Factories and regional warehouses want palletised goods moved between floor places, conveyor ends and low shelves on shifts for which they can't find drivers. They need a driverless stacker forklift that finds its own way among people, and that a person walking with it can drive by hand when something goes wrong. The loads often stand on closed-bottom pallets or against machine frames, so apart from the fork openings the floor under and beside a load is taken. Floors are dry concrete, sometimes dusty.

| Need | Target or limit |
|---|---|
| Rated load | 1,000 kg, centred 500 mm from its back, up to 100 mm off the middle |
| Pallets | 800 × 1,200 mm, from the floor to at least 1,400 mm |
| Lifting, laden | at least 90 mm/s |
| Travel | at least 1.1 m/s empty, 0.9 m/s laden |
| Slopes | 3% |
| Run between charges | 6 h at 20 pallets an hour, 50 m each way |
| Size with forks | length 3,050, width 1,150, height 2,750 mm at any lift |
| Turning radius | 1,750 mm |
| Empty mass | 1,650 kg |
| Existing chargers | 24 V |
| Attachments | customers' own, ISO 2328 class 2A |
| Hand control, at its stops | 400 N pull, 110 N m twist |
| Safety | ISO 3691-4 |
| Number a year | 200 |
| Cost | €25,000 to make; €40,000 for all special tools |

**Design reasoning**

**What the load does to the truck**

The fork face lies 127 mm ahead of the load axle, so the rated load tips the truck with 1,000 × (127 + 500) = 627 kg m. With the load 100 mm off the middle, one fork carries 75% of it, and the worse load wheel about 11.8 kN. I also size for a 3% slope and for a 400 N pull on the hand control.

**Where the balance comes from**

| Question | Chosen | Rejected, and why |
|---|---|---|
| Support of the load | counterweight behind two load wheels | straddle legs: the floor beside the load is taken |
| Place of the ballast | twelve steel slabs around the drive wheel, about 1.17 m back | the same 310 kg about 0.5 m back gives 208 kg m less; regaining it takes some 415 kg more, past 1,650 kg |
| Drive | one steered wheel at the tail | two driven load wheels: more grip, but two motors and gearboxes, in space that the carriage needs |
| Mast | one stage, 2,062 mm high | two stages: a second pair of channels for height that the limit already allows |
| Battery | lead gel, 198 kg | lithium: dearer, and its missing weight must return as steel |

I estimate the empty centre of gravity at 670 mm behind the load axle. At 1,434 kg that holds 961 kg m, 1.5 times the tipping moment. A tilting platform must confirm it.

**One wheel that drives and steers**

Laden on 3%, with 1% rolling drag, the truck needs 2,434 × 9.81 × 0.04 = 955 N, or 119 N m at the 250 mm wheel. The 5.7 N m motor gives 135 N m after losses through two spur stages, 24.9 to 1. At 2,500 rpm that is 1.3 m/s. The output shaft runs in taper bearings, and the wheel is drawn onto a keyed cone.

Turning the standing wheel asks about 0.8 × 8,200 N × 80 mm / 4 = 131 N m. The steering motor, its 40:1 reducer and the 5:1 ring gear give 230 N m. With ±90° of steering the truck turns about the middle of its load axle. The drive unit hangs from a crossed roller bearing under a 20 mm deck, and its motor cables rise through the bore.

The price of one wheel is grip. Laden it carries only (1,434 × 670 − 1,000 × 627) / 1,150 = 290 kg, under 3 kN. It will skid before its brake slips, so speeds and protective fields are set by the skid. With the stops estimated below, dust leaves it under 1 / (2 × (2.9 − 1.2)) = 0.29 m/s², which a 3% slope cancels: both load wheels need spring-applied brakes, on their outer sides because mast and carriage fill the space between, and weak enough not to tip the truck forks first. Their torque, and how a brake outside the hub is held from the arm inside it, are still to be worked out.

**Lifting 1,000 kg under a low roof**

One cylinder between the uprights lifts two leaf chains, so 780 mm of stroke moves the forks 1,560 mm. Load and carriage, 1,121 kg, ask 2 × 11,000 N / 2,376 mm² = 93 bar, and about 101 with friction. Lifting is refused above 115 bar and relief opens at 130. I design the barrel for 160 bar: at its neck, 4.5 mm thick, the hoop stress is 16 × 55 / 9 = 98 MPa. At full lift the chain wheels' axis stands 840 mm above the gland; as an ideal cantilever of that length the 40 mm rod buckles at 90 kN, against 27 kN at 115 bar.

The load's moment on the rollers is 6.2 kN m. If the more loaded upright takes 68%, its 78,000 mm³ section sees 54 MPa. The worse load wheel's 40 mm stub axle sees 11.8 kN × 47.5 mm / 6,283 mm³ = 89 MPa.

**Seeing past a pallet**

A lidar on a post above the control box navigates over the mast. Two safety scanners at the tail corners and one at the mast's foot sweep 117 mm above the floor. A contact edge surrounds the tail. The third scanner looks out under the carriage. While the truck travels with its blades at 250 mm, the shanks stand above the beam. At the 86 mm at which the blades enter a pallet, the scanner faces the right shank, which hides the right half of the path from the tips on. Forks-first travel is therefore held to 0.3 m/s. A second front scanner must stand left of the cylinder, where the pressure sensor has to make room, and see the ground that the right shank shades. As a mirror image of the first it would face the left shank. Past the shanks' inner edges both would see the middle of the path only up to 170 × 122 / 20 = 1,037 mm ahead of them, 80 mm beyond the tips. A place from which it covers the rest is still to be worked out, and what the pallet hides stays unseen. Whether people can be kept out from behind it is an open question to the buyer.

**Making 200 a year**

Special tools may cost €40,000. Injection moulds for three covers this large would not fit that; vacuum-forming tools should. The covers therefore have draft, rounded corners and one skin thickness. The body's steel is cut, bent and welded without special dies.

| Family | Material | Process, and what it asks |
|---|---|---|
| Walls, floor, brackets, guards | S235 | laser and press brake; hand-touched edges broken |
| Mast, carriage, wheel arms, deck | S355 | sawn, laser- or flame-cut; mating holes made after welding |
| Slabs | S235 | flame-cut; light enough to lower one by one |
| Gear case | cast iron | sand-cast with 1.5° draft, then milled |
| Gears | 16MnCr5; ring C45 | hobbed; all but the ring case-hardened |
| Cylinder | S355 honed tube; C45 rod | turned; rod ground and chromed |
| Hood, top cover, battery lid | ABS | vacuum-formed, trimmed |
| Control box | DC01 | laser, fold, weld |

Motors, brake, slewing bearing, rollers, chains, power unit, battery, scanners, controllers, tiller head and fork arms are bought. Each fork is rated at 750 kg, just enough for the 750 kg of the worst case.

**Cables, assembly and service**

The pump's cables, the loom and the front sensors' leads pass under the battery, between its bearers, so that it lifts out freely. One conduit climbs behind the left upright to the control box. A spring reel keeps the carriage's sensor lead taut.

The chassis is welded and painted, then takes load wheels and slabs. The drive unit is built up under its deck on the bench and lowered in with it. Power unit, battery, mast, cylinder, carriage and chains follow, then box and post, and the covers last. The hood has a slot that lets it draw off rearwards while the tiller stays.

**Check against the brief**

| Target | Verdict |
|---|---|
| 1,000 kg at 500 mm | lifting met; stability to be tested |
| Pallets, floor to 1,400 mm | heights met: blade tops 40 to 1,600 mm. Entry met from both sides. From the 1,200 mm side the 800 mm blades end flush with the pallet, where 1,100 mm ones would need 300 mm free behind it; from the 800 mm side they reach beneath two thirds of it. There the forks' 500 mm over the outer edges leaves 50 mm on each side between a Euro pallet's outer blocks; one notch further out they would have no play. The worse fork carries its full 750 kg, which its rating allows at 500 mm but not at the 600 mm where an evenly loaded pallet is centred from the 800 mm side. Such a pallet is held to 750 × 500 / 600 / 0.75 = 833 kg, by the capacity plate and by a second pressure limit in the controller, set with a test load of that mass; the transport order, or by hand the driver at the screen, tells it the side |
| Lifting 90 mm/s | not shown yet: 110 is intended, and 90 already needs 45 × 2,376 / 3,200 × 60 = 2,005 rpm of the 3.2 cm³ pump, before leakage. Its speed at 101 bar must come from the maker's curve, and a laden lift be timed |
| Travel 1.1 and 0.9 m/s | met: 1.3 and 1.0, body first |
| 3% slope | motor suffices; laden it needs a grip of about 0.4, so **missed on dusty floors**. To the buyer: can slopes be kept swept? If not, the load wheels must be driven too, and whether motors fit outside them is still to be checked |
| 6 h run | to be tested; 20 × 16 Wh of work and 150 W standing use 470 W, so 80% of 5,040 Wh lasts 8.6 h |
| Length, width | met as drawn: about 2,470 of 3,050 mm and 1,026 of 1,150 mm; the load wheels' brakes may stand out 95 mm at most beyond each wheel |
| Height | met: 2,439 mm to the lidar, 2,469 to the raised backrest, of 2,750 |
| Turning radius | met: about 1,570 of 1,750 mm |
| Mass | met as drawn: 1,434 of 1,650 kg, estimated, which leaves 216 kg for the brakes and the second front scanner |
| 24 V chargers | voltage met; to be tested with each charger, whose plug must fit the truck's socket and bridge its pilot contacts |
| ISO 2328 class 2A | met: 407 mm over the bars |
| Hand control | to be tested; the stops for the lowered arm and the swivel see under 90 MPa. The upright arm's stop takes 400 × 420 / 37 = 4,541 N; its 12 mm pin and the arm's 3 mm front must be calculated first |
| ISO 3691-4 | to be tested; the laden stop from 1 m/s is estimated at 1.2 m on clean floor and 2.9 m on dust, within a 3.3 m field; **missed on a dusty 3% slope**, and **missed while the truck enters a pallet**, when the right shank hides half the path from the front scanner |
| Cost | not costed; one drive wheel, formed covers, lead battery and bought forks serve it, but parts, work and special tools must be priced against €25,000 and €40,000 before release |

The weak spots are the lightly loaded braked wheel, the slow forks-first travel, and the right fork shank's shadow in the front scanner's view while the truck enters a pallet.

The model that follows has neither the load wheels' brakes nor the second front scanner yet. Next:

1. Work out and draw the brakes and the second scanner; they hold up its release.
2. Ask the buyer about dusty slopes and the ground behind pallets.
3. Tilt-test 833 kg centred at 600 mm too, where the balance is 961 / (0.833 × 727) = 1.6.

design.py (build123d, millimetres) builds the pieces and their assembly, and ends with product, the parts list, where each made piece names the folder of its shop programs. Its other words: bodies: what moves as one, the first standing still; joins: how the copies of a body hold; joints: a tree, each at 0 in the pose drawn; stops: copies that meet at the end of a range; loops: pins that close a linkage; couples: gears, screws, belts and cables; rolls: how it runs on the floor; cables: drawn only; order: each copy with the way it comes from, and how far; show: about six seconds of the product at work; along: threaded on before the wire is fixed; carries: the load of its use; yearly: how many are made in a year; spec: the ratings, loads, sizes and flows of such a product; turn: leaves its place by turning; drives: what moves each axis; tools: tool points with their payload. Part 1 of 6:

FILE: design.py
"""Counterbalanced stacker AGV for 1,000 kg. x runs along the forks from the load axle, y to the left, z up from the floor."""

import functools
import math

from build123d import *


FORE, AFT, LEFT, RIGHT, UP, DOWN = (1, 0, 0), (-1, 0, 0), (0, 1, 0), (0, -1, 0), (0, 0, 1), (0, 0, -1)
SIDES = (-1, 1)  # right, left
BASE = (Align.CENTER, Align.CENTER, Align.MIN)
PITCH = {3: 0.5, 4: 0.7, 5: 0.8, 6: 1, 8: 1.25, 10: 1.5, 12: 1.75, 16: 2, 18: 1.5, 24: 3}
CLEAR = {3: 3.4, 4: 4.5, 5: 5.5, 6: 6.6, 8: 9, 10: 11, 12: 13.5, 16: 17.5}
NUT_H, THIN_NUT_H = {6: 5.2, 12: 10.8, 16: 14.8}, {8: 4, 16: 8}
RUN_OUT = 2.5  # pitches of drilled hole under a blind thread
EDGE_BREAK = 0.3  # chamfer on the cut edges of the side walls and the bumper plate; it isn't drawn
SHAFT_CLIP = {14: (13.4, 1, 2.1), 16: (15.2, 1, 2.2), 25: (23.9, 1.2, 3), 30: (28.6, 1.5, 3.5), 40: (37.5, 1.75, 4.4)}  # DIN 471: groove, thickness, width
BORE_CLIP = {62: (65, 2, 5.5), 80: (83.5, 2.5, 7)}  # DIN 472
K5_25, K5_40, N7_47, N7_62, N7_80 = 25.01, 40.01, 46.98, 61.98, 79.98  # bearing seats
TYRE_FIT, SHIM = 0.35, 1  # interference of a press-on tyre; a shim pack, chosen at assembly
KEYS = {14: (5, 5, 3, 2.3), 19: (6, 6, 3.5, 2.8), 22: (6, 6, 3.5, 2.8), 25: (8, 7, 4, 3.3), 35: (10, 8, 5, 3.3), 40: (12, 8, 5, 3.3)}  # DIN 6885: width, height, depth in shaft and hub

# Chassis
GROUND = 65  # clearance under the floor plate
FLOOR_T = 12
FLOOR_Z = GROUND + FLOOR_T
BODY_Y = 390
WALL_T = 8
INSIDE_Y = BODY_Y - WALL_T
FRONT_X, FRONT_T, FRONT_Z, FRONT_DECK_T = -245, 12, 800, 5
TAIL_X = -1268  # where the side walls hand over to the skirt
SKIRT_R, SKIRT_Z = 107, 236
TONGUE_Y, TONGUE_H = 150, 18  # the skirt rises into a notch of the hood
WALL_TOP = 872
HOOD_SEAM, LID_SEAM, LID_FRONT = (-1034, 858), -790, -405
WALL_EDGE = [(TAIL_X, 197), (TAIL_X, 300, 900), (-1237, 570, 2000), (-1187, 836, 62), (*HOOD_SEAM, 300), (LID_SEAM, WALL_TOP)]
CHARGE_AT, CHARGE_WINDOW, CHARGE_SCREWS = (-950, 330), (92, 88), (108, 0)
WALL_HOLES, SKIRT_HOLES = [(-425, 825), (-445, 825)], [(s * 110, 185) for s in SIDES]
BULKHEAD_X = (-800, -616)  # the battery stands between them
ENTRY_AT, ENTRY_WINDOW, ENTRY_T, ENTRY_SCREWS = (-255, 735), (126, 40), 18, (144, 40)  # y and z of the battery leads' way through the bulkhead
ENTRY_LEADS = {"pump minus": (12, -45), "plus": (15, 0), "minus": (12, 45)}  # diameter, and place along y in their grommet
BATTERY_CLAMPS, BATTERY_SCREW_L = [(s * 355, 625) for s in SIDES], 30  # y and z of the screws that press the battery against the rear bulkhead
BEARER, DUCT_Y = (30, 50), (90, 345)  # the cables pass under the battery, between its bearers
CLIP_Y, CLIP_Z, CLIP_SCREW, CLIP_BAND = (-230, -180, 285), 612, 13.5, 2.3  # both pump leads and the loom
LEAD_HOLES = [(-335, 315), (350, 645), (72, 240)]  # y, z in the front wall: height encoder and fork scanner, pallet and pressure sensors, hose
RAIL_Z, RAIL_W, RAIL_T = (74, 170), 62, 6
RAIL_TAIL = (-1176, -1088)  # the bevel runs from the wall out to the web
ARM_T = 50
ARM_Y = BODY_Y - ARM_T
CROSS_X, CROSS_T, MAST_SHIM = -168, 30, 3
GUARD_R, GUARD_T, GUARD_W, GUARD_ARC = 112, 6, 88, (52, 152)
SLAB_T, SLABS, SLAB_X, SLAB_Y, SLAB_R = 60, 6, (-1338, -1012), (145, 378), 125  # stacked as far back as the hood allows, to load the braked wheel
TIE_RODS, TIE_ROD_L = [(-1270, 270), (-1060, 300)], 390
BUMPER_X, BUMPER_BOW, BUMPER_Y, BUMPER_R, BUMPER_END, BUMPER_T = -1525, 35, 492, 130, -690, 6
EDGE_OUT, EDGE_LIP = 21, 8
EDGE_LEAD = (-815, -300)  # hole for the safety edge's lead
BUMPER_SCREWS = [(x, s * 355) for x in (-1290, -1040, -740) for s in SIDES if x > TAIL_X] + [(-1320, s * 250) for s in SIDES]
SCAN_ANGLE, SCAN_REACH, SCAN_W, SCAN_Z, SCAN_T, SCAN_SLOPE = 139, 245, 108, (136, 207), 2, 20  # guard, measured from the middle of the skirt's corner
SCAN_AT, SCAN_SCREWS, SCAN_SCREW_Z, SCAN_LEAD_Z = 190, (144, 196), 194, 175
SCANNER_W, SCANNER_SCREWS, SCAN_LEAD_HOLE = 80, (0, 56), 16
FORK_SCAN_AT, FORK_SCAN_SCREWS, FORK_SCAN_SCREW_Z = (-30, -170), 50, 150  # between anchor plate and right cheek, it looks out under the carriage

# Load wheels
WHEEL_D, WHEEL_W, WHEEL_Y, WHEEL_HUB = 210, 85, 395, 180
AXLE_Z = WHEEL_D / 2
WHEEL_SEATS = (9, 51)  # the two 6208 bearings, from the hub's inner face
AXLE_D = 40

# Covers
COVER_T, COVER_TOP, COVER_GAP, COVER_TRIM = 4, 920, 1, 1.4  # the rims are trimmed flush with the walls
HOOD_Z, HOOD_DRAFT = SKIRT_Z + 1, 1.5  # the hood is drawn off its tool, and trimmed, at this angle
HOOD_CORNER = 40
HOOD_STOP_AT, HOOD_KEY_AT = (-1128, -190, 915.2, 3), (-1232, -150, 903.7, 21.5)  # x, y, z on the skin, and the lean to the rear
HOOD_GRIPS = (4.3, 5)  # the curved wall between each one's flange and nut
PEG_AT, PEG_FLANGE, PEG_HOLE, TAB_T = (-1372.5, 165, 302.5, -91), 30, 18, 4
# along the wall's edge: distance, crown, corner radius, fall of the shoulder, height of the middle panel, depth of its groove
HOOD_ROWS = [(0, 107, 100, 6, 4, 1), (100, 109, 100, 6, 6, 1), (220, 116, 102, 8, 8, 2), (340, 120, 100, 14, 9, 4), (460, 121, 95, 25, 10, 5), (550, 119, 88, 37, 10, 5), (600, 114, 84, 42, 10, 4),
             (622, 108, 80, 41, 10, 3), (640, 98, 72, 36, 9, 2), (657, 85, 62, 28, 8, 2), (676, 73, 54, 20, 7, 1), (725, 67, 46, 10, 6, 1), (790, 61, 40, 4, 6, 1), (840, 57, 40, 4, 6, 1)]
PEDESTAL_X, PEDESTAL_Y, PEDESTAL_Z, PEDESTAL_R = (-1245, -990), 101, 928, 8
LID_SLOPE, LID_R, LID_CORNER = 15, 38, 80
TRAY_X, TRAY_Y, TRAY_DEPTH = (-625, -470), 275, 16
LID_SCREW_Y, LID_SCREW_Z = 280, 882
COVER_SCREW_X, COVER_SCREW_Y, COVER_BRACKET_T = -818, 140, 5
COVER_LATCH_X, LID_LATCH_X = -895, -690
LAP, LAP_T = 12, 2  # each cover has a steel tongue under the one behind it
LOOM_HOLE = (-300, 285)

# Steered drive
STEER_X, STEER_RANGE = -1150, 90
SWING_R = 222  # room that the turning unit needs
STEER_OVER, STEER_STOP_R, STEER_STOP_D = 5, 180, 30  # the stops stand so many degrees beyond the range
STEER_LUG, STEER_LUG_SCREWS = (40, 15), [(-65, 0), (-110, 0)]
DRIVE_D, DRIVE_W, DRIVE_HUB = 250, 80, 210
DRIVE_Z = DRIVE_D / 2
MODULE, BACKLASH = 2, 0.15
PINION_TEETH, COUNTER_TEETH, OUTPUT_TEETH = 17, 80, 90
COUNTER_UP = MODULE * (PINION_TEETH + OUTPUT_TEETH) / 2  # above the wheel's axle
MOTOR_UP = COUNTER_UP + MODULE * (PINION_TEETH + COUNTER_TEETH) / 2
CASE_Y, CASE_DEEP, CASE_TOP, CASE_R, CASE_WALL, CASE_BOSS, CASE_COVER_T = -46, 90, 290, 110, 15, 28, 25
CASE_FLOOR, CASE_DRAFT, CASE_PAD, CASE_PAD_V = 18, 1.5, 306, 56  # the ring gear is screwed to the pad
CASE_BOTTOM = 102  # under the axle; the tyre is renewed at 240
STAGE_1, STAGE_2 = (32, 52), (56, 86)  # faces of the two gear pairs, from the case's back
TAPER_T, TAPER_SEAT = 19.75, 10  # 30208 bearings; the first cup's back from the case's back
CASE_SCREWS = [(u, s * v) for u, v in ((-88, 51), (-51, 89), (20, 102), (110, 101.5), (195, 89), (272, 55)) for s in SIDES]
CASE_THREADS = {"cover": 18, "motor": 10, "hanger": 23}  # depths
CASE_DOWELS, DOWEL_DEEP = [(60, 102), (155, -95.5)], 14
OIL_PLUGS, OIL_VENT = [(98, 60), (-82, 0)], (235, 0)  # level and drain, and the filler; the oil reaches the countershaft's lowest balls
CASE_HANGERS = [(s * 35, w) for s in SIDES for w in (18, 66)]  # M12 in the case's top: across, from the back
PAD_DOWELS, PAD_DOWEL_DEEP = [(s * 38, 42) for s in SIDES], 15
DOWEL_PLAY = (2, 0.02)  # along and across the slot in which the second dowel of each pair stands
MOTOR_L, MOTOR_PCD, MOTOR_PILOT = 170, 145, 110  # 130 frame servo motor
BRAKE_L, BRAKE_PCD, ENCODER_FLAT = 48, 112, 4
RING_MODULE, RING_TEETH, STEER_TEETH, RING_T, RING_SEAT = 3, 105, 21, 30, 25
RING_Z = DRIVE_Z + CASE_PAD
SLEW_D, SLEW_OD, SLEW_B, SLEW_INNER_PCD, SLEW_OUTER_PCD, SLEW_HOLES = 160, 295, 35, 184, 270, 12
SLEW_Z = RING_Z + RING_SEAT
SPACER_T, SPACER_D, PILOT_PLAY = 6, 212, 0.1
DECK_SEAT, DECK_PILOT, STEER_PILOT = (220, 1), 120, 70  # the faced seat under the deck, and the two bores that set the steering mesh
DECK_Z, DECK_T, DECK_X = SLEW_Z + SLEW_B + SPACER_T - DECK_SEAT[1], 20, (-1325, -865)
DECK_TOP = DECK_Z + DECK_T
STEER_MOTOR_X = STEER_X + RING_MODULE * (RING_TEETH + STEER_TEETH) / 2
STEER_MOTOR_HOLES = 84
LEDGE, LEDGE_X = 40, (-1230, -870)
DECK_BOLTS = (-1200, -1050, -900)

# Power parts: middle, and the spacing of their screws
DECK_PARTS = {"Traction controller": ((-1118, 250), (190, 130)), "Steering controller": ((-940, 250), (90, 130)), "Main contactor": ((-1170, -255), (0, 84)),
              "Pump contactor": ((-1060, -255), (0, 84)), "Fuse holder": ((-945, -255), (0, 84)), "Body IO module": ((-968, -90), (180, 0)),
              "Steering fuse": ((-1015, 115), (0, 84)), "Charge fuse": ((-915, 115), (0, 84)), "Terminal box": ((-958, -160), (160, 0)), "Motion monitor": ((-1288, 0), (0, 130))}
SINK_T = 8
PUMP_X, PUMP_FEET = -510, (130, 90)
BATTERY = (170, 750, 570)
PLUG_Y, PLUG_PITCH = (-30, 130), 30  # the battery's plug, and the spacing of its leads

# Mast
MAST_REAR, MAST_DEEP, MAST_Y, MAST_Z = -105, 119, 320, (60, 2062)
CHANNEL_H, CHANNEL_T = 46, 15
MAST_X = MAST_REAR + MAST_DEEP / 2
TOP_TIE_X, TOP_TIE_Z, TOP_TIE_H, TOP_TIE_T = (-170, -5), 1984, 72, 15
BRACKET_Z, BRACKET_T, BRACKET_TAIL = (675, 925), 25, 795
BACK_PLATE_T, BACK_PLATE_TOP = 20, 806
FOOT_BOLT_Y, HEAD_BOLT_Y = (-215, -130, 130, 215), (-255, -130, 130, 255)
FOOT_BOLT_Z, HEAD_BOLT_Z = 118, 730
RIB_Z, RIB_T, RIB_SCREW_Y = (1511, 1655, 1799), 10, (200, 290)
BOX_SCREW_Z = (*RIB_Z[:2], 1772)  # the top row is in a lug under its rib, where a straight driver reaches it through the door
ENCODER_AT, ENCODER_SCREWS = (-25, 297), 76
WIRE_AT = (5, -343)

# Lift
FORK_TOP, FORK_LOW, FORK_HIGH = 86, 40, 1600  # blade's top: as drawn, lowered, raised
LIFT = (FORK_LOW - FORK_TOP, FORK_HIGH - FORK_TOP)
RAM_X, BORE, ROD_D, BARREL_D = -55, 55, 40, 65
SEAT_Z, BARREL_Z, GLAND_Z = 150, (190, 1040), (1000, 1090)
PILOT_H, PORT_Z, ELBOW_H, LIP = 5, 170, 52, 0.6
PISTON_Z = BARREL_Z[0] + PILOT_H - LIFT[0] / 2
PISTON_L = BARREL_Z[1] - PISTON_Z - LIFT[1] / 2
COLLAR_Z, COLLAR_T, STAY_T = 962, 20, 15
STAY_SCREW_Y, STAY_Y, STAY_CAP_Y, STAY_EAR = 35, 57, 49, 14
LINER_T, LINER_SQUEEZE = 3, 0.5  # rubber between the barrel and its split stay
SLEEVE_Z, SLEEVE_SCREW, NECK_D, NECK_PLAY = 940, 10, 64, 0.2  # the barrel's top is turned, and left bare, for the collar's sleeve and the gland's thread
SHEAVE_Z, SHEAVE_D, SHEAVE_FLANGE, SHEAVE_TRACK, SHEAVE_Y = 1173, 84, 98, 24, (45, 81)
CHAIN_Y, CHAIN_H = 63, 15  # leaf chain BL534, pitch 15.875
CHAIN_R = (SHEAVE_D + CHAIN_H) / 2
HEAD_D, HEAD_FLAT, HEAD_SHOULDER, SHEAVE_BEARING = 44, 18, 50, 23.8
CHAIN_GUARD_Z = SHEAVE_Z + SHEAVE_D / 2 + CHAIN_H + 3  # a slack chain can't pass between guard and flange

# Carriage: ISO 2328 class 2A, 407 over the bars, lip 16 x 13 with a flank of 20 degrees
FACE_X, BAR_T, BAR_H, CARRIAGE_Y = 92, 30, 70, 330
BAR_LOW, BAR_TOP = 128, 535
LIP_T, LIP_H, LIP_ANGLE, NOTCH_W, NOTCH_PITCH = 16, 13, 20, 16, 50
ROLLER_D, ROLLER_W, ROLLER_STUD, ROLLER_SHOULDER = 88.4, 30, 45, 59  # combined bearing 4.058
ROLLER_L, ROLLER_OFF, SIDE_ROLLER_D, SIDE_ROLLER_PROUD = 57, 44, 26, 3.5  # overall, and from the cheek, to the side roller's crown
ROLLER_Z, ROLLER_PLAY, CHEEK_T = (178, 478), 0.3, 20  # shims under the side rollers set the play
CHEEK_Y = MAST_Y - CHANNEL_T - ROLLER_PLAY - ROLLER_OFF - CHEEK_T
ROLLER_X = [MAST_X + s * (MAST_DEEP / 2 - CHANNEL_T - ROLLER_D / 2) for s in SIDES]  # the load leans the lower rollers on the rear flange, the upper ones on the front
LOW_STOP_Z, TOP_STOP_Z = ROLLER_Z[0] + LIFT[0] - ROLLER_D / 2, ROLLER_Z[1] + LIFT[1] + ROLLER_D / 2 + 8
ANCHOR_PLATE_T, ANCHOR_NOTCH_X = 25, RAM_X + 55  # the notch passes the cylinder's collar and stay
ANCHOR_PLATE_Z = BAR_LOW + BAR_H - ANCHOR_PLATE_T - 5
FORK_L, FORK_W, FORK_T, FORK_Y, FORK_H, FORK_HEEL = 800, 100, 35, 200, 511, 30  # flush with a pallet 800 deep, and 50 clear of a Euro pallet's outer blocks
TAPER_L, TIP_T, TIP_W, TIP_L = 600, 10, 56, 90
HOOK_W, HOOK_H, LATCH_X = 80, 50, 81
REST_X, REST_BAR, REST_Y, REST_Z = FACE_X - BAR_T / 2, (30, 6), 383, (682, 952)
SENSOR_X, BEAM_Z, SENSOR_SCREWS, SENSOR_MOUNT = 28, FORK_TOP + 18, 22, (20, 16)  # the beam passes under the lower bar and meets the pallet's middle block
SENSOR_Z = ANCHOR_PLATE_Z - SENSOR_MOUNT[1] / 2
LEAD_D, LEAD_CLIPS = 6, [(-78, 440), (SENSOR_X, 330)]  # the carriage's lead, and x and z of its clips on the left cheek
REEL_AT, REEL_D, REEL_W, REEL_OUTLET, REEL_SCREWS = (-172, CHEEK_Y - LEAD_D / 2 - CLIP_BAND, 240), 130, 56, (52, 55), 80
REST_BOLTS, REST_BARS_Y, WIRE_SCREWS = (415, 505), (-268, -90, 90, 268), (362, 386)

# Control box and lidar
BOX_X, BOX_Y, BOX_Z, BOX_T = (-525, -215), 398, (1466, 1856), 2
BOX_R, BOX_TOP_BEVEL, BOX_REAR_BEVEL = 40, (40, 72), (52, 65)  # the bevels: across, and along z or x
DOOR_Y, DOOR_Z, DOOR_GAP, SEAL_SQUEEZE = 312, (1490, 1785), 3, 1  # the seal is squeezed from 4 to 3
HINGE_Z = (1557, 1691)
SCREEN_AT, SCREEN = (10, 1632), (180, 140)
BUTTON_Y, BUTTON_Z = -210, (1697, 1637, 1574)
DOOR_LATCH_AT, DOOR_RANGE = (-262, 1640), 110
BOX_STOP_Z = 1558
BUTTON_HOLE = 22.3
LIGHT_AT = (-370, -258)
ANTENNA_AT, ANTENNA_STUD = (-370, 200), 16
BOX_GLAND = (-434, 300)
HINGE_X, HINGE_Y, HINGE_SCREWS = BOX_X[0] - 5, DOOR_Y - DOOR_GAP / 2, (26, 30)
PANEL_Z, PANEL, PANEL_T, PANEL_OFF, PANEL_POSTS = 1638, (590, 270), 4, 16, (500, 220)
PANEL_PARTS = {"Navigation computer": ((-135, 40), (190, 90)), "Safety controller": ((30, 55), (0, 120)), "Network switch": ((130, 55), (0, 120)),
               "Converter": ((170, -75), (120, 0)), "Terminal rail": ((-145, -80), (170, 0)), "Relay board": ((25, -75), (120, 70))}
BOARD, BOARD_OFF = (130, 80), 8
BOARD_PLUGS = {"supply": (53, 0), "bus": (-57, 0), "light": (30, -31), "switches": (-42, -31), "enable": (36, 31)}  # pin 1 of each
POST_X, POST, POST_TOP, POST_FOOT, POST_FOOT_T, POST_SCREWS = -362, 80, 2310, 130, 6, 106
POST_SENSOR_Z, POST_LEAD_Z, DOUBLER_T = 2180, 2128, 8
GUSSET, GUSSET_T = (24, 170), 5
POST_SENSOR_DIP = 12  # degrees below level
POST_BORE, POST_LEADS = 50, [(6, (0, -4)), (6, (0, 4)), (4, (10, 0))]  # diameter and place of each lead in the roof's seal
LEVEL_R, LEVEL_GAP, LIDAR_SCREWS = 65, 13, 80
LIDAR_Z = POST_TOP + 6 + LEVEL_GAP + 5

# Tiller
PIVOT_X, PIVOT_Z, TILLER_RANGE, SWIVEL_RANGE = -1125, 967, 80, 90
LEG_Y, LEG, HEAD_PLATE_Z, HEAD_PLATE_T = 150, (80, 20), 860, 10
HOUSING_TOP, HOUSING_FOOT = PEDESTAL_Z - COVER_T, 840
HOOD_SCREW_R, HOOD_HOLE, HOOD_CLAMP_T, HOOD_SLOT, HOUSING_SCREW_R = 40, 8, 1.5, 36, 48
HOOD_SCREWS = [(HOOD_SCREW_R * math.cos(math.radians(angle)), HOOD_SCREW_R * math.sin(math.radians(angle))) for angle in (135, 180, 225)]
CLAMP_SCREWS = [*HOOD_SCREWS, (HOOD_SCREW_R, 0)]
LEVER_Z, LEVER_T, LEVER_W, LEVER_FLATS, SWIVEL_STOP_D, SWIVEL_STOP_Y = 809, 15, 24, 19, 20, 70
FOOT_Z, FOOT_T, FOOT_X = 933, 10, (-1220, -1072)
FORK_GAP, TILLER_CHEEK_T = 80, 10
FORK_OVER, PIN_D = FORK_GAP + 2 * TILLER_CHEEK_T, 15.96
ARM_W, ARM_FRONT, ARM_REAR, ARM_L, ARM_SHEET = 70, 25, 27, 232, 3
STRUT_FOOT, STRUT_HEAD, STRUT_Y, LUG = (-38, -12), (-12, 186), 18, 12  # gas spring's pins from the pivot
ARM_BACK_Z = 170  # the arm's back ends above the gas spring's tube
DRIVE_ZONE = (15, 65)  # the tiller drives only between these angles
FLAG_R, FLAG_T, ZONE_Y, ZONE_GAP, ZONE_L, ZONE_TAB = 25, 10, 17, 0.8, 30, (12, 16)  # the zone switch's gap and length, and its tab behind its face
HEAD_SCREWS = [(s * 9, z) for s in SIDES for z in (147, 190)]
HEAD_LEAN, GRIP_SWEEP = 9, 10


# ---------------------------------------------------------------- sketches, features and places

def path(points, close=False):
    """Lines through (x, y), rounded where a point has a radius as its third number."""
    spots, spans = [Vector(p[0], p[1]) for p in points], []
    for k, p in enumerate(spots):
        radius = points[k][2] if len(points[k]) > 2 and (close or 0 < k < len(spots) - 1) else 0
        if not radius:
            spans.append((p, None, p))
            continue
        a, b = (spots[k - 1] - p).normalized(), (spots[(k + 1) % len(spots)] - p).normalized()
        half = math.radians(a.get_angle(b)) / 2
        spans.append((p + a * (radius / math.tan(half)), p + (a + b).normalized() * (radius / math.sin(half) - radius), p + b * (radius / math.tan(half))))
    edges = []
    for k, (start, middle, end) in enumerate(spans):
        following = spans[(k + 1) % len(spans)][0]
        if middle is not None:
            edges.append(Edge.make_three_point_arc(start, middle, end))
        if (close or k < len(spans) - 1) and (following - end).length > 1e-6:
            edges.append(Edge.make_line(end, following))
    return Wire(edges)


def beside(points, distance, close=False):
    """The same run of points, moved to its left."""
    spots, moved = [Vector(p[0], p[1]) for p in points], []
    ways = [(b - a).normalized() for a, b in zip(spots, spots[1:] + spots[:close])]
    for k, p in enumerate(spots):
        a, b = (ways[k - 1], ways[k]) if close else (ways[max(k - 1, 0)], ways[min(k, len(ways) - 1)])
        q = p + Vector(-(a + b).Y, (a + b).X) * (distance / (1 + a.dot(b)))
        radius = points[k][2] if len(points[k]) > 2 else 0
        moved.append((q.X, q.Y, radius and radius - math.copysign(1, a.cross(b).Z) * distance))
    return moved


def outline(*points):
    """A flat face within the points, looking up."""
    area = sum(a[0] * b[1] - a[1] * b[0] for a, b in zip(points, points[1:] + points[:1]))
    return Face(path(points if area > 0 else points[::-1], close=True))


def both_sides(half, axis=0):
    """Half an outline and its mirror image, in which the given coordinate changes sign."""
    return half + [tuple(-v if i == axis else v for i, v in enumerate(p)) for p in half[::-1]]


def strip(points, thickness):
    """The section of a bent sheet: one face runs through the points, the other lies to their left."""
    return outline(*points, *beside(points, thickness)[::-1])


def oblong(xs, ys, radius=0):
    return outline((xs[0], ys[0], radius), (xs[1], ys[0], radius), (xs[1], ys[1], radius), (xs[0], ys[1], radius))


def section(start, outer, inner=(), edge=0.5):
    """Half section of a turned piece along z from start. outer, inner: (diameter, up to z). Outside corners are chamfered, but not those of grooves."""
    def side(steps, way):
        points, z = [], start
        for k, (d, end) in enumerate(steps):
            for height, near, along in ((z, k - 1, 1), (end, k + 1, -1)):
                proud = not 0 <= near < len(steps) or way * (d - steps[near][0]) > 2.2 * edge
                groove = 0 < near < len(steps) - 1 and way * steps[near][0] < min(way * steps[near - 1][0], way * steps[near + 1][0]) and steps[near][1] - steps[near - 1][1] < 9
                corner = [(d / 2 - way * edge, height), (d / 2, height + along * edge)][::along] if d and proud and not groove and edge else [(d / 2, height)]
                points += corner
            z = end
        return points
    return Plane.XZ * outline(*side(outer, 1), *side(inner or [(0, outer[-1][1])], -1)[::-1])


def clip_groove(d, z):
    """Two steps of a shaft: up to a circlip that bears at z, and its groove."""
    return [(d, z), (SHAFT_CLIP[d][0], z + SHAFT_CLIP[d][1] + 0.1)]


def involute(module, teeth):
    """Outline of a 20 degree spur gear, with a tooth on +x."""
    pitch = module * teeth / 2
    base, tip, root = pitch * math.cos(math.radians(20)), pitch + module, pitch - 1.25 * module
    roll = lambda r: math.tan(math.acos(min(base / r, 1))) - math.acos(min(base / r, 1))
    half = lambda r: (math.pi * module / 2 - BACKLASH) / (2 * pitch) + roll(pitch) - roll(r)
    foot, edges = max(base, root + 0.4 * module), []
    for k in range(teeth):
        spot = lambda r, angle: Vector(r * math.cos(2 * math.pi * k / teeth + angle), r * math.sin(2 * math.pi * k / teeth + angle))
        flank = lambda s: [spot(r, s * half(r)) for r in (foot, (foot + tip) / 2, tip)]
        gap = [flank(1)[0], spot(root, math.pi / teeth), spot(foot, 2 * math.pi / teeth - half(foot))]
        edges += [Edge.make_three_point_arc(*flank(-1)), Edge.make_three_point_arc(flank(-1)[2], spot(tip, 0), flank(1)[2]), Edge.make_three_point_arc(*flank(1)[::-1])]
        low = [spot(root, half(foot) + 0.12 * module / root), spot(root, 2 * math.pi / teeth - half(foot) - 0.12 * module / root)]
        edges += [Edge.make_line(a, b) for a, b in ((gap[0], low[0]), (low[0], low[1]), (low[1], gap[2]))]
    return Face(Wire(edges))


class Bore(BasePartObject):
    """A flat-bottomed hole that goes down from each place."""

    def __init__(self, d, depth):
        super().__init__(Solid.make_cylinder(d / 2, depth, Plane((0, 0, -depth))), mode=Mode.SUBTRACT)


class Drilled(BasePartObject):
    """A blind hole with the drill's point under its full depth."""

    def __init__(self, d, depth):
        super().__init__(Solid.revolve(Plane.XZ * outline((0, 0), (d / 2, 0), (d / 2, -depth), (0, -depth - 0.3 * d)), 360, Axis.Z), mode=Mode.SUBTRACT)


class Tapped(BasePartObject):
    """A blind metric thread, with its tap drill running on below it."""

    def __init__(self, d, depth):
        core, end = (d - PITCH[d]) / 2, depth + RUN_OUT * PITCH[d]
        super().__init__(Solid.revolve(Plane.XZ * outline((0, 0), (d / 2, 0), (d / 2, -depth), (core, -depth), (core, -end), (0, -end - 0.6 * core)), 360, Axis.Z), mode=Mode.SUBTRACT)


class Block(BasePartObject):
    """A box between two values on each axis."""

    def __init__(self, xs, ys, zs, radius=0, mode=Mode.ADD):
        super().__init__(Solid.extrude(Pos(0, 0, min(zs)) * oblong(sorted(xs), sorted(ys), radius), (0, 0, abs(zs[1] - zs[0]))), mode=mode)


class Round(BasePartObject):
    """A cylinder between two heights."""

    def __init__(self, d, low, high, mode=Mode.ADD):
        super().__init__(Solid.make_cylinder(d / 2, high - low, Plane((0, 0, low))), mode=mode)


def holes(d, places):
    with Locations(*places):
        Circle(d / 2, mode=Mode.SUBTRACT)


def shaft_keyway(d, middle, length):
    """On the +x side of a shaft along z."""
    width, _, depth, _ = KEYS[d]
    extrude(Plane((d / 2 - depth, 0, middle), x_dir=UP, z_dir=FORE) * oblong((-length / 2, length / 2), (-width / 2, width / 2), width / 2), 2 * depth, mode=Mode.SUBTRACT)


def hub_keyway(d, zs):
    width, _, _, depth = KEYS[d]
    Block((0, d / 2 + depth), (-width / 2, width / 2), zs, mode=Mode.SUBTRACT)


def polar(radius, count, first=0, middle=(0, 0)):
    return [(middle[0] + radius * math.cos(math.radians(first + 360 * k / count)), middle[1] + radius * math.sin(math.radians(first + 360 * k / count))) for k in range(count)]


def grid(spacing, middle=(0, 0)):
    """Four places, or two if one spacing is 0."""
    return [(middle[0] + a * spacing[0] / 2, middle[1] + b * spacing[1] / 2) for a in (SIDES if spacing[0] else (0,)) for b in (SIDES if spacing[1] else (0,))]


def at(x, y, z, axis=UP, reference=None):
    """A place whose z points along axis, and whose x along reference."""
    return Location(Plane((x, y, z), x_dir=reference or (FORE if abs(axis[0]) < 0.01 else Vector(UP).cross(Vector(axis))), z_dir=axis))


def lengthwise(side, inner, thickness):
    """For a plate drawn in x and z that begins inner from the centre line."""
    return at(0, max(side * inner, side * (inner + thickness)), 0, RIGHT)


def crosswise(x):
    """For a plate drawn in y and z whose rear face lies at x."""
    return at(x, 0, 0, FORE)


def level(side, z, thickness):
    """For a plate drawn in x and y for the left side; on the right it lies upside down."""
    return Pos(0, 0, z) if side > 0 else at(0, 0, z + thickness, DOWN)


# ---------------------------------------------------------------- standard parts

def shank(d, length):
    revolve(section(-length, [(d, 0)], edge=0), Axis.Z)


def socket(across, top, depth):
    with BuildSketch(Plane.XY.offset(top)) as key:
        RegularPolygon(across / 2, 6, major_radius=False)
    extrude(key.sketch, -depth, mode=Mode.SUBTRACT)


def make_cap_screw(d, length):
    head, key = {3: (5.5, 2.5), 4: (7, 3), 5: (8.5, 4), 6: (10, 5), 8: (13, 6), 10: (16, 8), 12: (18, 10), 16: (24, 14)}[d]
    with BuildPart() as screw:
        revolve(Plane.XZ * outline((0, -length), (0.42 * d, -length), (d / 2, 0.5 - length), (d / 2, 0), (head / 2, 0), (head / 2, 0.9 * d), (head / 2 - 0.1 * d, d), (0, d)), Axis.Z)
        socket(key, d, 0.55 * d)
    return screw.part


def make_button_screw(d, length):
    head, key = {4: (7.6, 2.5), 5: (9.5, 3), 6: (10.5, 4), 8: (14, 5)}[d]
    with BuildPart() as screw:
        revolve(Plane.XZ * outline((0, -length), (0.42 * d, -length), (d / 2, 0.5 - length), (d / 2, 0), (head / 2, 0), (head / 2, 0.1 * d), (0.38 * head, 0.38 * d), (0.22 * head, 0.55 * d), (0, 0.55 * d)), Axis.Z)
        socket(key, 0.55 * d, 0.35 * d)
    return screw.part


def make_set_screw(d, length):
    with BuildPart() as screw:
        revolve(section(-length, [(d, 0)], edge=1), Axis.Z)
        socket(d / 2, 0, 0.55 * d)
    return screw.part


def make_sunk_screw(d, length):
    with BuildPart() as screw:
        revolve(Plane.XZ * outline((0, -length), (0.42 * d, -length), (d / 2, 0.5 - length), (d / 2, -0.62 * d), (1.12 * d, 0), (0, 0)), Axis.Z)
        socket(0.6 * d, 0, 0.4 * d)
    return screw.part


def hexagon(d, height):
    with BuildSketch() as flats:
        RegularPolygon({4: 7, 5: 8, 6: 10, 8: 13, 10: 16, 12: 18, 16: 24}[d] / 2, 6, major_radius=False)
    extrude(flats.sketch, height)


def make_bolt(d, length):
    with BuildPart() as bolt:
        hexagon(d, {10: 6.4, 12: 7.5, 16: 10}[d])
        shank(d, length)
    return bolt.part


def make_threaded_rod(d, length):
    with BuildPart() as rod:
        shank(d, length)
    return rod.part


def make_nut(d, thin=False):
    with BuildPart() as nut:
        hexagon(d, (THIN_NUT_H if thin else NUT_H)[d])
        Round(d, 0, d, Mode.SUBTRACT)
    return nut.part


SPLIT_PIN_D = 3.6  # diameter over both legs
SPLIT_PIN_L = 32  # length from the eye's foot to the end of the short leg
SPLIT_PIN_C = 7.1  # width of the eye
SPLIT_PIN_B = 8  # height of the eye
SPLIT_PIN_A = 4  # the long leg beyond the short one


def make_split_pin_pin():
    gap = 0.01 * SPLIT_PIN_D  # half the play between the legs
    r = (SPLIT_PIN_C - SPLIT_PIN_D) / 2 + gap  # inside of the eye
    h = SPLIT_PIN_B - SPLIT_PIN_C / 2  # its centre
    r_foot = (h * h + gap * gap - r * r) / (2 * (r - gap))
    x, z = (r_foot + gap) * r / (r_foot + r), r_foot * h / (r_foot + r)
    with BuildPart() as pin:
        for side, length in ((1, SPLIT_PIN_L + SPLIT_PIN_A), (-1, SPLIT_PIN_L)):
            with BuildSketch() as section:  # half-round wire, the flat inside
                Circle(SPLIT_PIN_D / 2)
                with Locations((side * (gap - SPLIT_PIN_D), 0)):
                    Rectangle(2 * SPLIT_PIN_D, 2 * SPLIT_PIN_D, mode=Mode.SUBTRACT)
            extrude(amount=-length)
        with BuildLine(Plane.XZ):
            foot = TangentArc((-gap, 0), (-x, z), tangent=(0, 1))
            eye = TangentArc((-x, z), (x, z), tangent=foot % 1)
            TangentArc((x, z), (gap, 0), tangent=eye % 1)
        sweep(section.sketch)
    return pin.part


def make_lock_nut():
    """M4 with a nylon insert."""
    with BuildPart() as nut:
        hexagon(4, 3.2)
        Round(6.4, 3.2, 5)
        Round(4, 0, 5, Mode.SUBTRACT)
    return nut.part


def make_screw_plug():
    """DIN 908, M18 x 1.5."""
    with BuildPart() as plug:
        revolve(section(-12, [(18, 0), (23, 4)]), Axis.Z)
        socket(8, 4, 7.5)
    return plug.part


def make_vent_plug():
    """M18 x 1.5, with a filter under its cap."""
    with BuildPart() as plug:
        revolve(section(-12, [(18, 0), (23, 4), (14, 10), (20, 16)]), Axis.Z)
        hexagon(12, 8)
        Round(5, -12, 10, Mode.SUBTRACT)
        with Locations(at(-10, 0, 9, AFT)):
            Bore(1.5, 10)
    return plug.part


def make_cable_clip(d):
    """It holds a cable along y; its rubber lining is drawn with the band."""
    rise = d / 2 + CLIP_BAND
    with BuildPart() as clip:
        Block((0, CLIP_SCREW + 6), (-6, 6), (0, 1.8))
        with Locations(at(0, 0, rise, LEFT)):
            Round(2 * rise - 0.2, -7.2, 7.2)
            Round(d, -7.2, 7.2, Mode.SUBTRACT)
        with Locations((CLIP_SCREW, 0, 1.8)):
            Bore(5.3, 1.8)
    return clip.part


def make_ring(outer, bore, length, edge=0):
    """Washers, sleeves, pins and bearing rings, from z = 0 up."""
    with BuildPart() as ring:
        revolve(section(0, [(outer, length)], [(bore, length)], edge), Axis.Z)
    return ring.part


def make_bearing(bore, outer, width):
    """Inner and outer ring; the balls and seals are drawn with the outer one."""
    split = bore + 0.32 * (outer - bore)
    return make_ring(split, bore, width, 0.6), make_ring(outer, split + 0.1, width, 0.6)


def make_shaft_clip(d):
    groove, thickness, width = SHAFT_CLIP[d]
    with BuildPart() as clip:
        with BuildSketch():
            with Locations((0, 0.2 * width)):
                Circle(groove / 2 + 0.8 * width)
            Circle(groove / 2, mode=Mode.SUBTRACT)
            Rectangle(0.15 * d, d, align=(Align.CENTER, Align.MAX), mode=Mode.SUBTRACT)
        extrude(amount=thickness)
    return clip.part


def make_bore_clip(d):
    groove, thickness, width = BORE_CLIP[d]
    with BuildPart() as clip:
        with BuildSketch():
            Circle(groove / 2)
            with Locations((0, -0.2 * width)):
                Circle(groove / 2 - 0.8 * width, mode=Mode.SUBTRACT)
            Rectangle(0.13 * d, d, align=(Align.CENTER, Align.MAX), mode=Mode.SUBTRACT)
        extrude(amount=thickness)
    return clip.part


def make_key(d, length):
    width, height, _, _ = KEYS[d]
    with BuildPart() as key:
        Block((-length / 2, length / 2), (-width / 2, width / 2), (0, height), width / 2)
    return key.part


def key_at(d, middle):
    return at(d / 2 - KEYS[d][2], 0, middle, FORE, UP)


def make_lip_seal(bore, outer, width, inward=0, outward=0):
    """A U-shaped section that opens to +z: rotary shaft seals and the cylinder's U-cup and wiper, whose running lip is drawn as it stands free."""
    r, w = bore / 2, (outer - bore) / 2
    with BuildPart() as seal:
        revolve(Plane.XZ * outline((r + 0.08 * w, 0), (r + w, 0), (r + w + outward, width), (r + 0.75 * w, width), (r + 0.5 * w, 0.5 * width), (r + 0.25 * w, width), (r - inward, width), (r - inward, 0.7 * width)), Axis.Z)
    return seal.part


def make_grommet(hole, bore, panel):
    rim = hole + (4 if hole > 20 else 2)
    with BuildPart() as grommet:
        revolve(section(-3, [(rim, 0), (hole, panel), (rim, panel + 3)], [(bore, panel + 3)], 0), Axis.Z)
    return grommet.part


def make_tyre(outer, hub, width):
    bore = hub + TYRE_FIT - 0.08  # its steel band is drawn almost as far stretched as it sits on the hub
    with BuildPart() as tyre:
        revolve(Plane.XZ * outline((bore / 2, 0), (outer / 2, 0, 5), (outer / 2, width, 5), (bore / 2, width)), Axis.Z)
    return tyre.part


# ---------------------------------------------------------------- chassis

def side_wall(window):
    with BuildPart() as wall:
        with BuildSketch():
            add(outline((TAIL_X, GROUND), *WALL_EDGE[1:], (-345, WALL_TOP, 230), (FRONT_X, 812, 20), (FRONT_X, GROUND)))
            holes(8, WALL_HOLES)
            if window:
                with Locations(CHARGE_AT):
                    RectangleRounded(*CHARGE_WINDOW, 14, mode=Mode.SUBTRACT)
        extrude(amount=WALL_T)
        if window:
            with Locations(*[at(x, y, 0, DOWN) for x, y in grid(CHARGE_SCREWS, CHARGE_AT)]):
                CounterSinkHole(CLEAR[4] / 2, 4.48, WALL_T, 90)
    return wall.part


def make_right_wall():
    return side_wall(window=False)


def make_left_wall():
    return side_wall(window=True)


def make_floor_plate():
    rear = TAIL_X - SKIRT_R + WALL_T
    with BuildPart() as floor:
        with BuildSketch():
            add(outline(*both_sides([(FRONT_X, INSIDE_Y), (rear, INSIDE_Y, SKIRT_R - WALL_T)], axis=1)))
            holes(390, [(STEER_X, 0)])  # the drive wheel stands through it
            holes(12, [(x, s * y) for x, y in TIE_RODS for s in SIDES])
            holes(10, BUMPER_SCREWS)
            holes(8, grid(PUMP_FEET, (PUMP_X, 0)))
            holes(14, [EDGE_LEAD])
        extrude(amount=FLOOR_T)
    return floor.part


def make_front_wall():
    with BuildPart() as wall:
        with BuildSketch():
            add(oblong((-INSIDE_Y, INSIDE_Y), (FLOOR_Z, FRONT_Z)))
            holes(12, [(y, HEAD_BOLT_Z) for y in HEAD_BOLT_Y])
            holes(34, LEAD_HOLES)
            holes(6, grid((REEL_SCREWS, 0), REEL_AT[1:]))
        extrude(amount=FRONT_T)
    return wall.part


def make_bulkhead():
    with BuildPart() as wall:
        with BuildSketch():
            add(oblong((-INSIDE_Y, INSIDE_Y), (FLOOR_Z, FRONT_Z)))
            with Locations(ENTRY_AT):
                RectangleRounded(*ENTRY_WINDOW, 6, mode=Mode.SUBTRACT)
            with Locations(*[(s * 185, 370) for s in SIDES]):
                RectangleRounded(260, 400, 50, mode=Mode.SUBTRACT)  # lets the battery's heat out
            with Locations(*[(s * sum(DUCT_Y) / 2, FLOOR_Z) for s in SIDES]):
                RectangleRounded(DUCT_Y[1] - DUCT_Y[0], 2 * BEARER[1], 15, mode=Mode.SUBTRACT)
            holes(5, [(y - CLIP_SCREW, CLIP_Z) for y in CLIP_Y] + grid(ENTRY_SCREWS, ENTRY_AT))
            holes(12, BATTERY_CLAMPS)
        extrude(amount=WALL_T)
    return wall.part


def make_lead_entry():
    """A split frame, and the slit grommet in it that grips the battery's three leads."""
    with BuildPart() as frame:
        with BuildSketch():
            RectangleRounded(ENTRY_SCREWS[0] + 14, ENTRY_SCREWS[1] + 20, 5)
            RectangleRounded(*ENTRY_WINDOW, 6, mode=Mode.SUBTRACT)
            holes(CLEAR[5], grid(ENTRY_SCREWS))
        extrude(amount=ENTRY_T)
    with BuildPart() as grommet:
        with BuildSketch():
            RectangleRounded(*ENTRY_WINDOW, 6)
            for d, y in ENTRY_LEADS.values():
                holes(d, [(y, 0)])
        extrude(amount=ENTRY_T)
    return frame.part, grommet.part


def make_battery_bearer():
    with BuildPart() as bearer:
        Block((BULKHEAD_X[0] + WALL_T, BULKHEAD_X[1]), (-BEARER[0] / 2, BEARER[0] / 2), (0, BEARER[1]))
    return bearer.part


def skirt_horn(side):
    """It rises under the hood's rounded corner, and is cut square to the skirt's bend."""
    radius = HOOD_CORNER + COVER_GAP
    rim = [(HOOD_CORNER - radius * math.cos(math.radians(angle)), SKIRT_Z + radius * (1 - math.sin(math.radians(angle)))) for angle in range(30, 91, 12)]
    place = lambda back: Pos(TAIL_X, side * (BODY_Y - SKIRT_R)) * Rot(0, 0, side * (90 + math.degrees(math.asin(back / SKIRT_R))))
    return Solid.make_loft([place(back) * (Plane.XZ * oblong((SKIRT_R - WALL_T - 2, SKIRT_R + 2), (SKIRT_Z - 5, high)).outer_wire()) for back, high in [(-1, rim[0][1]), *rim]], ruled=True)


def make_skirt():
    rear = TAIL_X - SKIRT_R
    with BuildPart() as kept:
        Block((rear - 1, TAIL_X + 1), (-BODY_Y - 3, BODY_Y + 3), (GROUND, SKIRT_Z))
        add([skirt_horn(s) for s in SIDES])
    with BuildPart() as skirt:
        extrude(Pos(0, 0, GROUND) * strip(both_sides([(TAIL_X, BODY_Y), (rear, BODY_Y, SKIRT_R)], axis=1), WALL_T), HOOD_Z + HOOD_CORNER - GROUND)
        add(kept.part, mode=Mode.INTERSECT)
        extrude(crosswise(rear) * outline(*both_sides([(TONGUE_Y + 12, SKIRT_Z), (TONGUE_Y, SKIRT_Z + TONGUE_H)])), WALL_T)
        with Locations(*[corner(s) * at(SKIRT_R + 1, 0, SCAN_LEAD_Z, FORE) for s in SIDES]):
            Bore(SCAN_LEAD_HOLE, WALL_T + 2)  # scanner leads
        with Locations(*[at(rear, y, z, AFT) for y, z in SKIRT_HOLES]):
            Bore(8, WALL_T)
    return skirt.part


def corner(side):
    """On the axis of a rear corner of the skirt, with x pointing out along the diagonal."""
    return Pos(TAIL_X, side * (BODY_Y - SKIRT_R)) * Rot(0, 0, side * SCAN_ANGLE)


def make_left_rail():
    bend, guard = RAIL_T + 8, GUARD_R + GUARD_T
    low, high = RAIL_Z[0] + bend, RAIL_Z[1] - bend
    reach = lambda z: -math.sqrt(guard**2 - (z - AXLE_Z) ** 2)
    with BuildPart() as rail:
        extrude(crosswise(RAIL_TAIL[0]) * strip([(0, RAIL_Z[0]), (RAIL_W, RAIL_Z[0], bend), (RAIL_W, RAIL_Z[1], bend), (0, RAIL_Z[1])], RAIL_T), reach(high) - RAIL_TAIL[0])
        extrude(outline((RAIL_TAIL[0], 0), (RAIL_TAIL[1], RAIL_W - bend - 1), (RAIL_TAIL[1], RAIL_W), (RAIL_TAIL[0], RAIL_W)), RAIL_Z[1], mode=Mode.SUBTRACT)
        with BuildSketch(Plane.XZ):  # the web follows the mudguard
            with Locations((0, AXLE_Z)):
                Circle(guard)
            add(oblong((-guard, 0), (low, high)), mode=Mode.INTERSECT)
            add(oblong((reach(low), 0), (0, low)))
        extrude(amount=-RAIL_W, mode=Mode.SUBTRACT)
    return rail.part


def make_right_rail():
    with BuildPart() as rail:
        add(mirror(make_left_rail(), Plane.XZ, mode=Mode.PRIVATE))
    return rail.part


RAIL_BEVEL = Vector(RAIL_TAIL[1] - RAIL_TAIL[0], RAIL_W - RAIL_T - 9)


def make_rail_cap():
    with BuildPart() as cap:
        Block((0, int(RAIL_BEVEL.length)), RAIL_Z, (-RAIL_T / 2, RAIL_T / 2))
    return cap.part


def make_wheel_arm():
    with BuildPart() as arm:
        with BuildSketch():
            add(outline((FRONT_X, GROUND), (-110, GROUND), (-70, 55), (62, 55, 10), (62, RAIL_Z[1], 10), (FRONT_X, RAIL_Z[1])))
            holes(AXLE_D, [(0, AXLE_Z)])
        extrude(amount=ARM_T)
    return arm.part


def foot_tie(half_width, hole):
    with BuildPart() as tie:
        with BuildSketch():
            add(oblong((-half_width, half_width), (GROUND + 5, RAIL_Z[1] - 5)))
            holes(hole, [(y, FOOT_BOLT_Z) for y in FOOT_BOLT_Y])
        extrude(amount=CROSS_T)
    return tie.part


def make_cross_member():
    return foot_tie(ARM_Y, 16)


def make_mast_shim():
    """Its thickness is chosen at assembly, to set the mast plumb."""
    with BuildPart() as shim:
        with BuildSketch():
            add(oblong((FOOT_BOLT_Y[2] - 35, FOOT_BOLT_Y[3] + 35), (-40, 40), 5))
            holes(20, [(y, 0) for y in FOOT_BOLT_Y[2:]])
        extrude(amount=MAST_SHIM)
    return shim.part


def make_mudguard():
    with BuildPart() as guard:
        revolve(Rot(0, 0, GUARD_ARC[0]) * (Plane.XZ * oblong((GUARD_R, GUARD_R + GUARD_T), (0, GUARD_W))), Axis.Z, GUARD_ARC[1])
    return guard.part


def make_deck_ledge():
    with BuildPart() as ledge:
        Block(LEDGE_X, (-LEDGE / 2, LEDGE / 2), (-LEDGE, 0))
        with Locations(*[(x, 0) for x in DECK_BOLTS]):
            Tapped(12, 24)
    return ledge.part


def make_counterweight_slab():
    with BuildPart() as slab:
        with BuildSketch() as plan:
            add(outline((SLAB_X[0], SLAB_Y[0], 5), (SLAB_X[1], SLAB_Y[0]), (SLAB_X[1], SLAB_Y[1], 10), (SLAB_X[0], SLAB_Y[1], SLAB_R)))
            holes(2 * SWING_R, [(STEER_X, 0)])
            holes(14, TIE_RODS)
        extrude(plan.sketch, SLAB_T)
    return slab.part


LID_LEAN = math.tan(math.radians(LID_SLOPE))
LID_NORMAL = Vector(1, 0, LID_LEAN).normalized()


def lid_screw_at(side):
    return at(LID_FRONT - (LID_SCREW_Z - WALL_TOP) * LID_LEAN, side * LID_SCREW_Y, LID_SCREW_Z, tuple(LID_NORMAL))

def make_front_deck():
    face = lambda z: LID_FRONT - COVER_T / LID_NORMAL.X - (z - WALL_TOP) * LID_LEAN  # the lid's inner front face
    top = FRONT_Z + FRONT_DECK_T
    with BuildPart() as deck:
        extrude(Plane.XZ * strip([(FRONT_X - 4, top), (face(top), top, FRONT_DECK_T), (face(LID_SCREW_Z + 9), LID_SCREW_Z + 9)], FRONT_DECK_T), INSIDE_Y, both=True)
        with Locations(*[lid_screw_at(s) for s in SIDES]):
            Bore(5, 10)
        with Locations(at(face(WALL_TOP - 6), 0, WALL_TOP - 6, tuple(LID_NORMAL))):
            for s in SIDES:
                Block((s * (LID_SCREW_Y + 20), s * BODY_Y), (0, 40), (-8, 5), mode=Mode.SUBTRACT)  # clears the lid's corners
        with Locations((*LOOM_HOLE, top)):
            Bore(35, FRONT_DECK_T)
    return deck.part


def make_cover_bracket():
    top = COVER_TOP - COVER_T
    with BuildPart() as bracket:
        extrude(Plane.XZ * strip([(BULKHEAD_X[0], FRONT_Z - 25), (BULKHEAD_X[0], top, 2 * COVER_BRACKET_T), (COVER_SCREW_X - 10, top)], COVER_BRACKET_T), 30, both=True)
        with Locations((COVER_SCREW_X, 0, top)):
            Bore(5, COVER_BRACKET_T)
    return bracket.part


def bumper_rim(end):
    left = [(end, BUMPER_Y), (BUMPER_X + BUMPER_BOW, BUMPER_Y, BUMPER_R)]
    return [*left, (BUMPER_X, 0, 3000), *both_sides(left, axis=1)[2:]]


EDGE_SECTION = [(-EDGE_LIP, -14), (EDGE_OUT, -14, 11), (EDGE_OUT, 9, 11), (-EDGE_LIP, 9), (-EDGE_LIP, BUMPER_T), (0, BUMPER_T), (0, 0), (-EDGE_LIP, 0)]
EDGE_END_L = BUMPER_Y - EDGE_LIP - BODY_Y - 2


def make_bumper_plate():
    with BuildPart() as plate:
        with BuildSketch():
            add(outline(*bumper_rim(BUMPER_END), *both_sides([(BUMPER_END, -325), (-1240, -325, 40), (-1350, -150, 40)], axis=1)))
            holes(CLEAR[10], BUMPER_SCREWS)
        extrude(amount=BUMPER_T)
    return plate.part


def make_safety_edge():
    """A rubber contact strip whose slot grips the bumper plate's rim."""
    with BuildPart() as edge:
        sweep(Plane((BUMPER_END + EDGE_OUT, BUMPER_Y, 0), x_dir=LEFT, z_dir=FORE) * outline(*EDGE_SECTION), path(bumper_rim(BUMPER_END + EDGE_OUT)))
    return edge.part


def make_edge_end():
    """The same profile without contacts, across each end of the plate."""
    with BuildPart() as end:
        extrude(Plane.XZ * outline(*EDGE_SECTION), EDGE_END_L / 2, both=True)
    return end.part


def scanner_plan(start):
    half = SCAN_W / 2
    return both_sides([(start, -half), (SCAN_REACH - 30, -half, 2 * SCAN_T), (SCAN_REACH, 30 - half, 2 * SCAN_T)], axis=1)


def make_scanner_guard():
    with BuildPart() as guard:
        extrude(Pos(0, 0, SCAN_Z[0]) * strip(scanner_plan(math.sqrt(SKIRT_R**2 - (SCAN_W / 2 - SCAN_T) ** 2)), SCAN_T), SCAN_Z[1] - SCAN_Z[0])
        with Locations(*[at(x, SCAN_W, SCAN_SCREW_Z, LEFT) for x in SCAN_SCREWS]):
            Bore(CLEAR[5], 2 * SCAN_W)
    return guard.part


def make_scanner_roof():
    """A flat top with a flap bent down at 45 degrees onto each wall of the guard; z = 0 is the guard's upper edge."""
    eaves = [Vector(p[:2]) for p in beside(scanner_plan(SKIRT_R), SCAN_T)]
    top = [Vector(p[:2]) for p in beside(scanner_plan(SKIRT_R), SCAN_T + SCAN_SLOPE)]
    bend, notch = SCAN_T * math.tan(math.radians(22.5)), 2  # half a bend's length, and the relief between two flaps
    with BuildPart() as roof:
        extrude(Pos(0, 0, SCAN_SLOPE) * outline(*beside([tuple(p)[:2] for p in top], bend)), SCAN_T)
        for a, b, low_a, low_b in zip(top, top[1:], eaves, eaves[1:]):
            along = (b - a).normalized()
            out = along.cross(Vector(UP))
            slope, a, b = (out - Vector(UP)).normalized(), a + along * notch + Vector(0, 0, SCAN_SLOPE), b - along * notch + Vector(0, 0, SCAN_SLOPE)
            extrude(Plane(b, x_dir=out, z_dir=-along) * strip([(-bend, 0), (0, 0, SCAN_T), (bend * slope.dot(out), bend * slope.Z)], SCAN_T), (b - a).length)
            extrude(Face(Wire.make_polygon([a + slope * bend, b + slope * bend, low_b - along * notch / 2, low_a + along * notch / 2])), SCAN_T, dir=out + Vector(UP))
    return roof.part


SCANNER_TOP, SCAN_BRACKET_T = SCAN_Z[1] - 3, 5


def make_scanner_bracket():
    half, top = SCAN_W / 2 - SCAN_T, SCANNER_TOP + SCAN_BRACKET_T
    with BuildPart() as bracket:
        extrude(crosswise(SCAN_SCREWS[0] - 12) * strip(both_sides([(half, top - 28), (half, top, 2 * SCAN_BRACKET_T)]), SCAN_BRACKET_T), SCAN_SCREWS[1] - SCAN_SCREWS[0] + 24)
        with Locations(*[at(x, SCAN_W, SCAN_SCREW_Z, LEFT) for x in SCAN_SCREWS]):
            Bore(5, 2 * SCAN_W)
        with Locations(*[(x, y, top) for x, y in grid(SCANNER_SCREWS, (SCAN_AT, 0))]):
            Bore(CLEAR[4], SCAN_BRACKET_T)
    return bracket.part


def make_fork_scanner_bracket():
    top = SCANNER_TOP + SCAN_BRACKET_T
    with BuildPart() as bracket:
        extrude(Plane.XZ * strip([(FORK_SCAN_AT[0] + SCANNER_W / 2, top), (MAST_REAR, top, 2 * SCAN_BRACKET_T), (MAST_REAR, FORK_SCAN_SCREW_Z - 12)], SCAN_BRACKET_T), SCANNER_W / 2, both=True)
        with Locations(*[(x, y, top) for x, y in grid(SCANNER_SCREWS, (FORK_SCAN_AT[0], 0))]):
            Bore(CLEAR[4], SCAN_BRACKET_T)
        with Locations(*[at(MAST_REAR, s * FORK_SCAN_SCREWS / 2, FORK_SCAN_SCREW_Z, AFT) for s in SIDES]):
            Bore(CLEAR[6], SCAN_BRACKET_T)
        with Locations(at(MAST_REAR, 0, SCAN_LEAD_Z, AFT)):
            Bore(SCAN_LEAD_HOLE, SCAN_BRACKET_T)
    return bracket.part


def make_scanner():
    """It hangs head down from z = 0."""
    half = SCANNER_W / 2
    with BuildPart() as scanner:
        Block((-half, half), (-half, half), (-66, 0), 12)
        revolve(Plane.XZ * outline((0, -66), (30, -66), (30, -74), (26, -74), (23, -100, 3), (0, -100)), Axis.Z)
        with Locations(*grid(SCANNER_SCREWS)):
            Bore(4, 10)
    return scanner.part


def make_stub_axle():
    """From the arm's inner face outward. Its end is 0.03 tight in the arm, and a bolt draws its collar home; the bearings slide on."""
    first, second = (WHEEL_Y - ARM_Y + seat for seat in WHEEL_SEATS)
    with BuildPart() as axle:
        revolve(section(1, [(AXLE_D + 0.03, ARM_T), (52, first), *clip_groove(AXLE_D, second + 18), (AXLE_D, second + 25)], edge=1), Axis.Z)
        with Locations(at(0, 0, 1, DOWN)):
            Tapped(12, 24)
    return axle.part
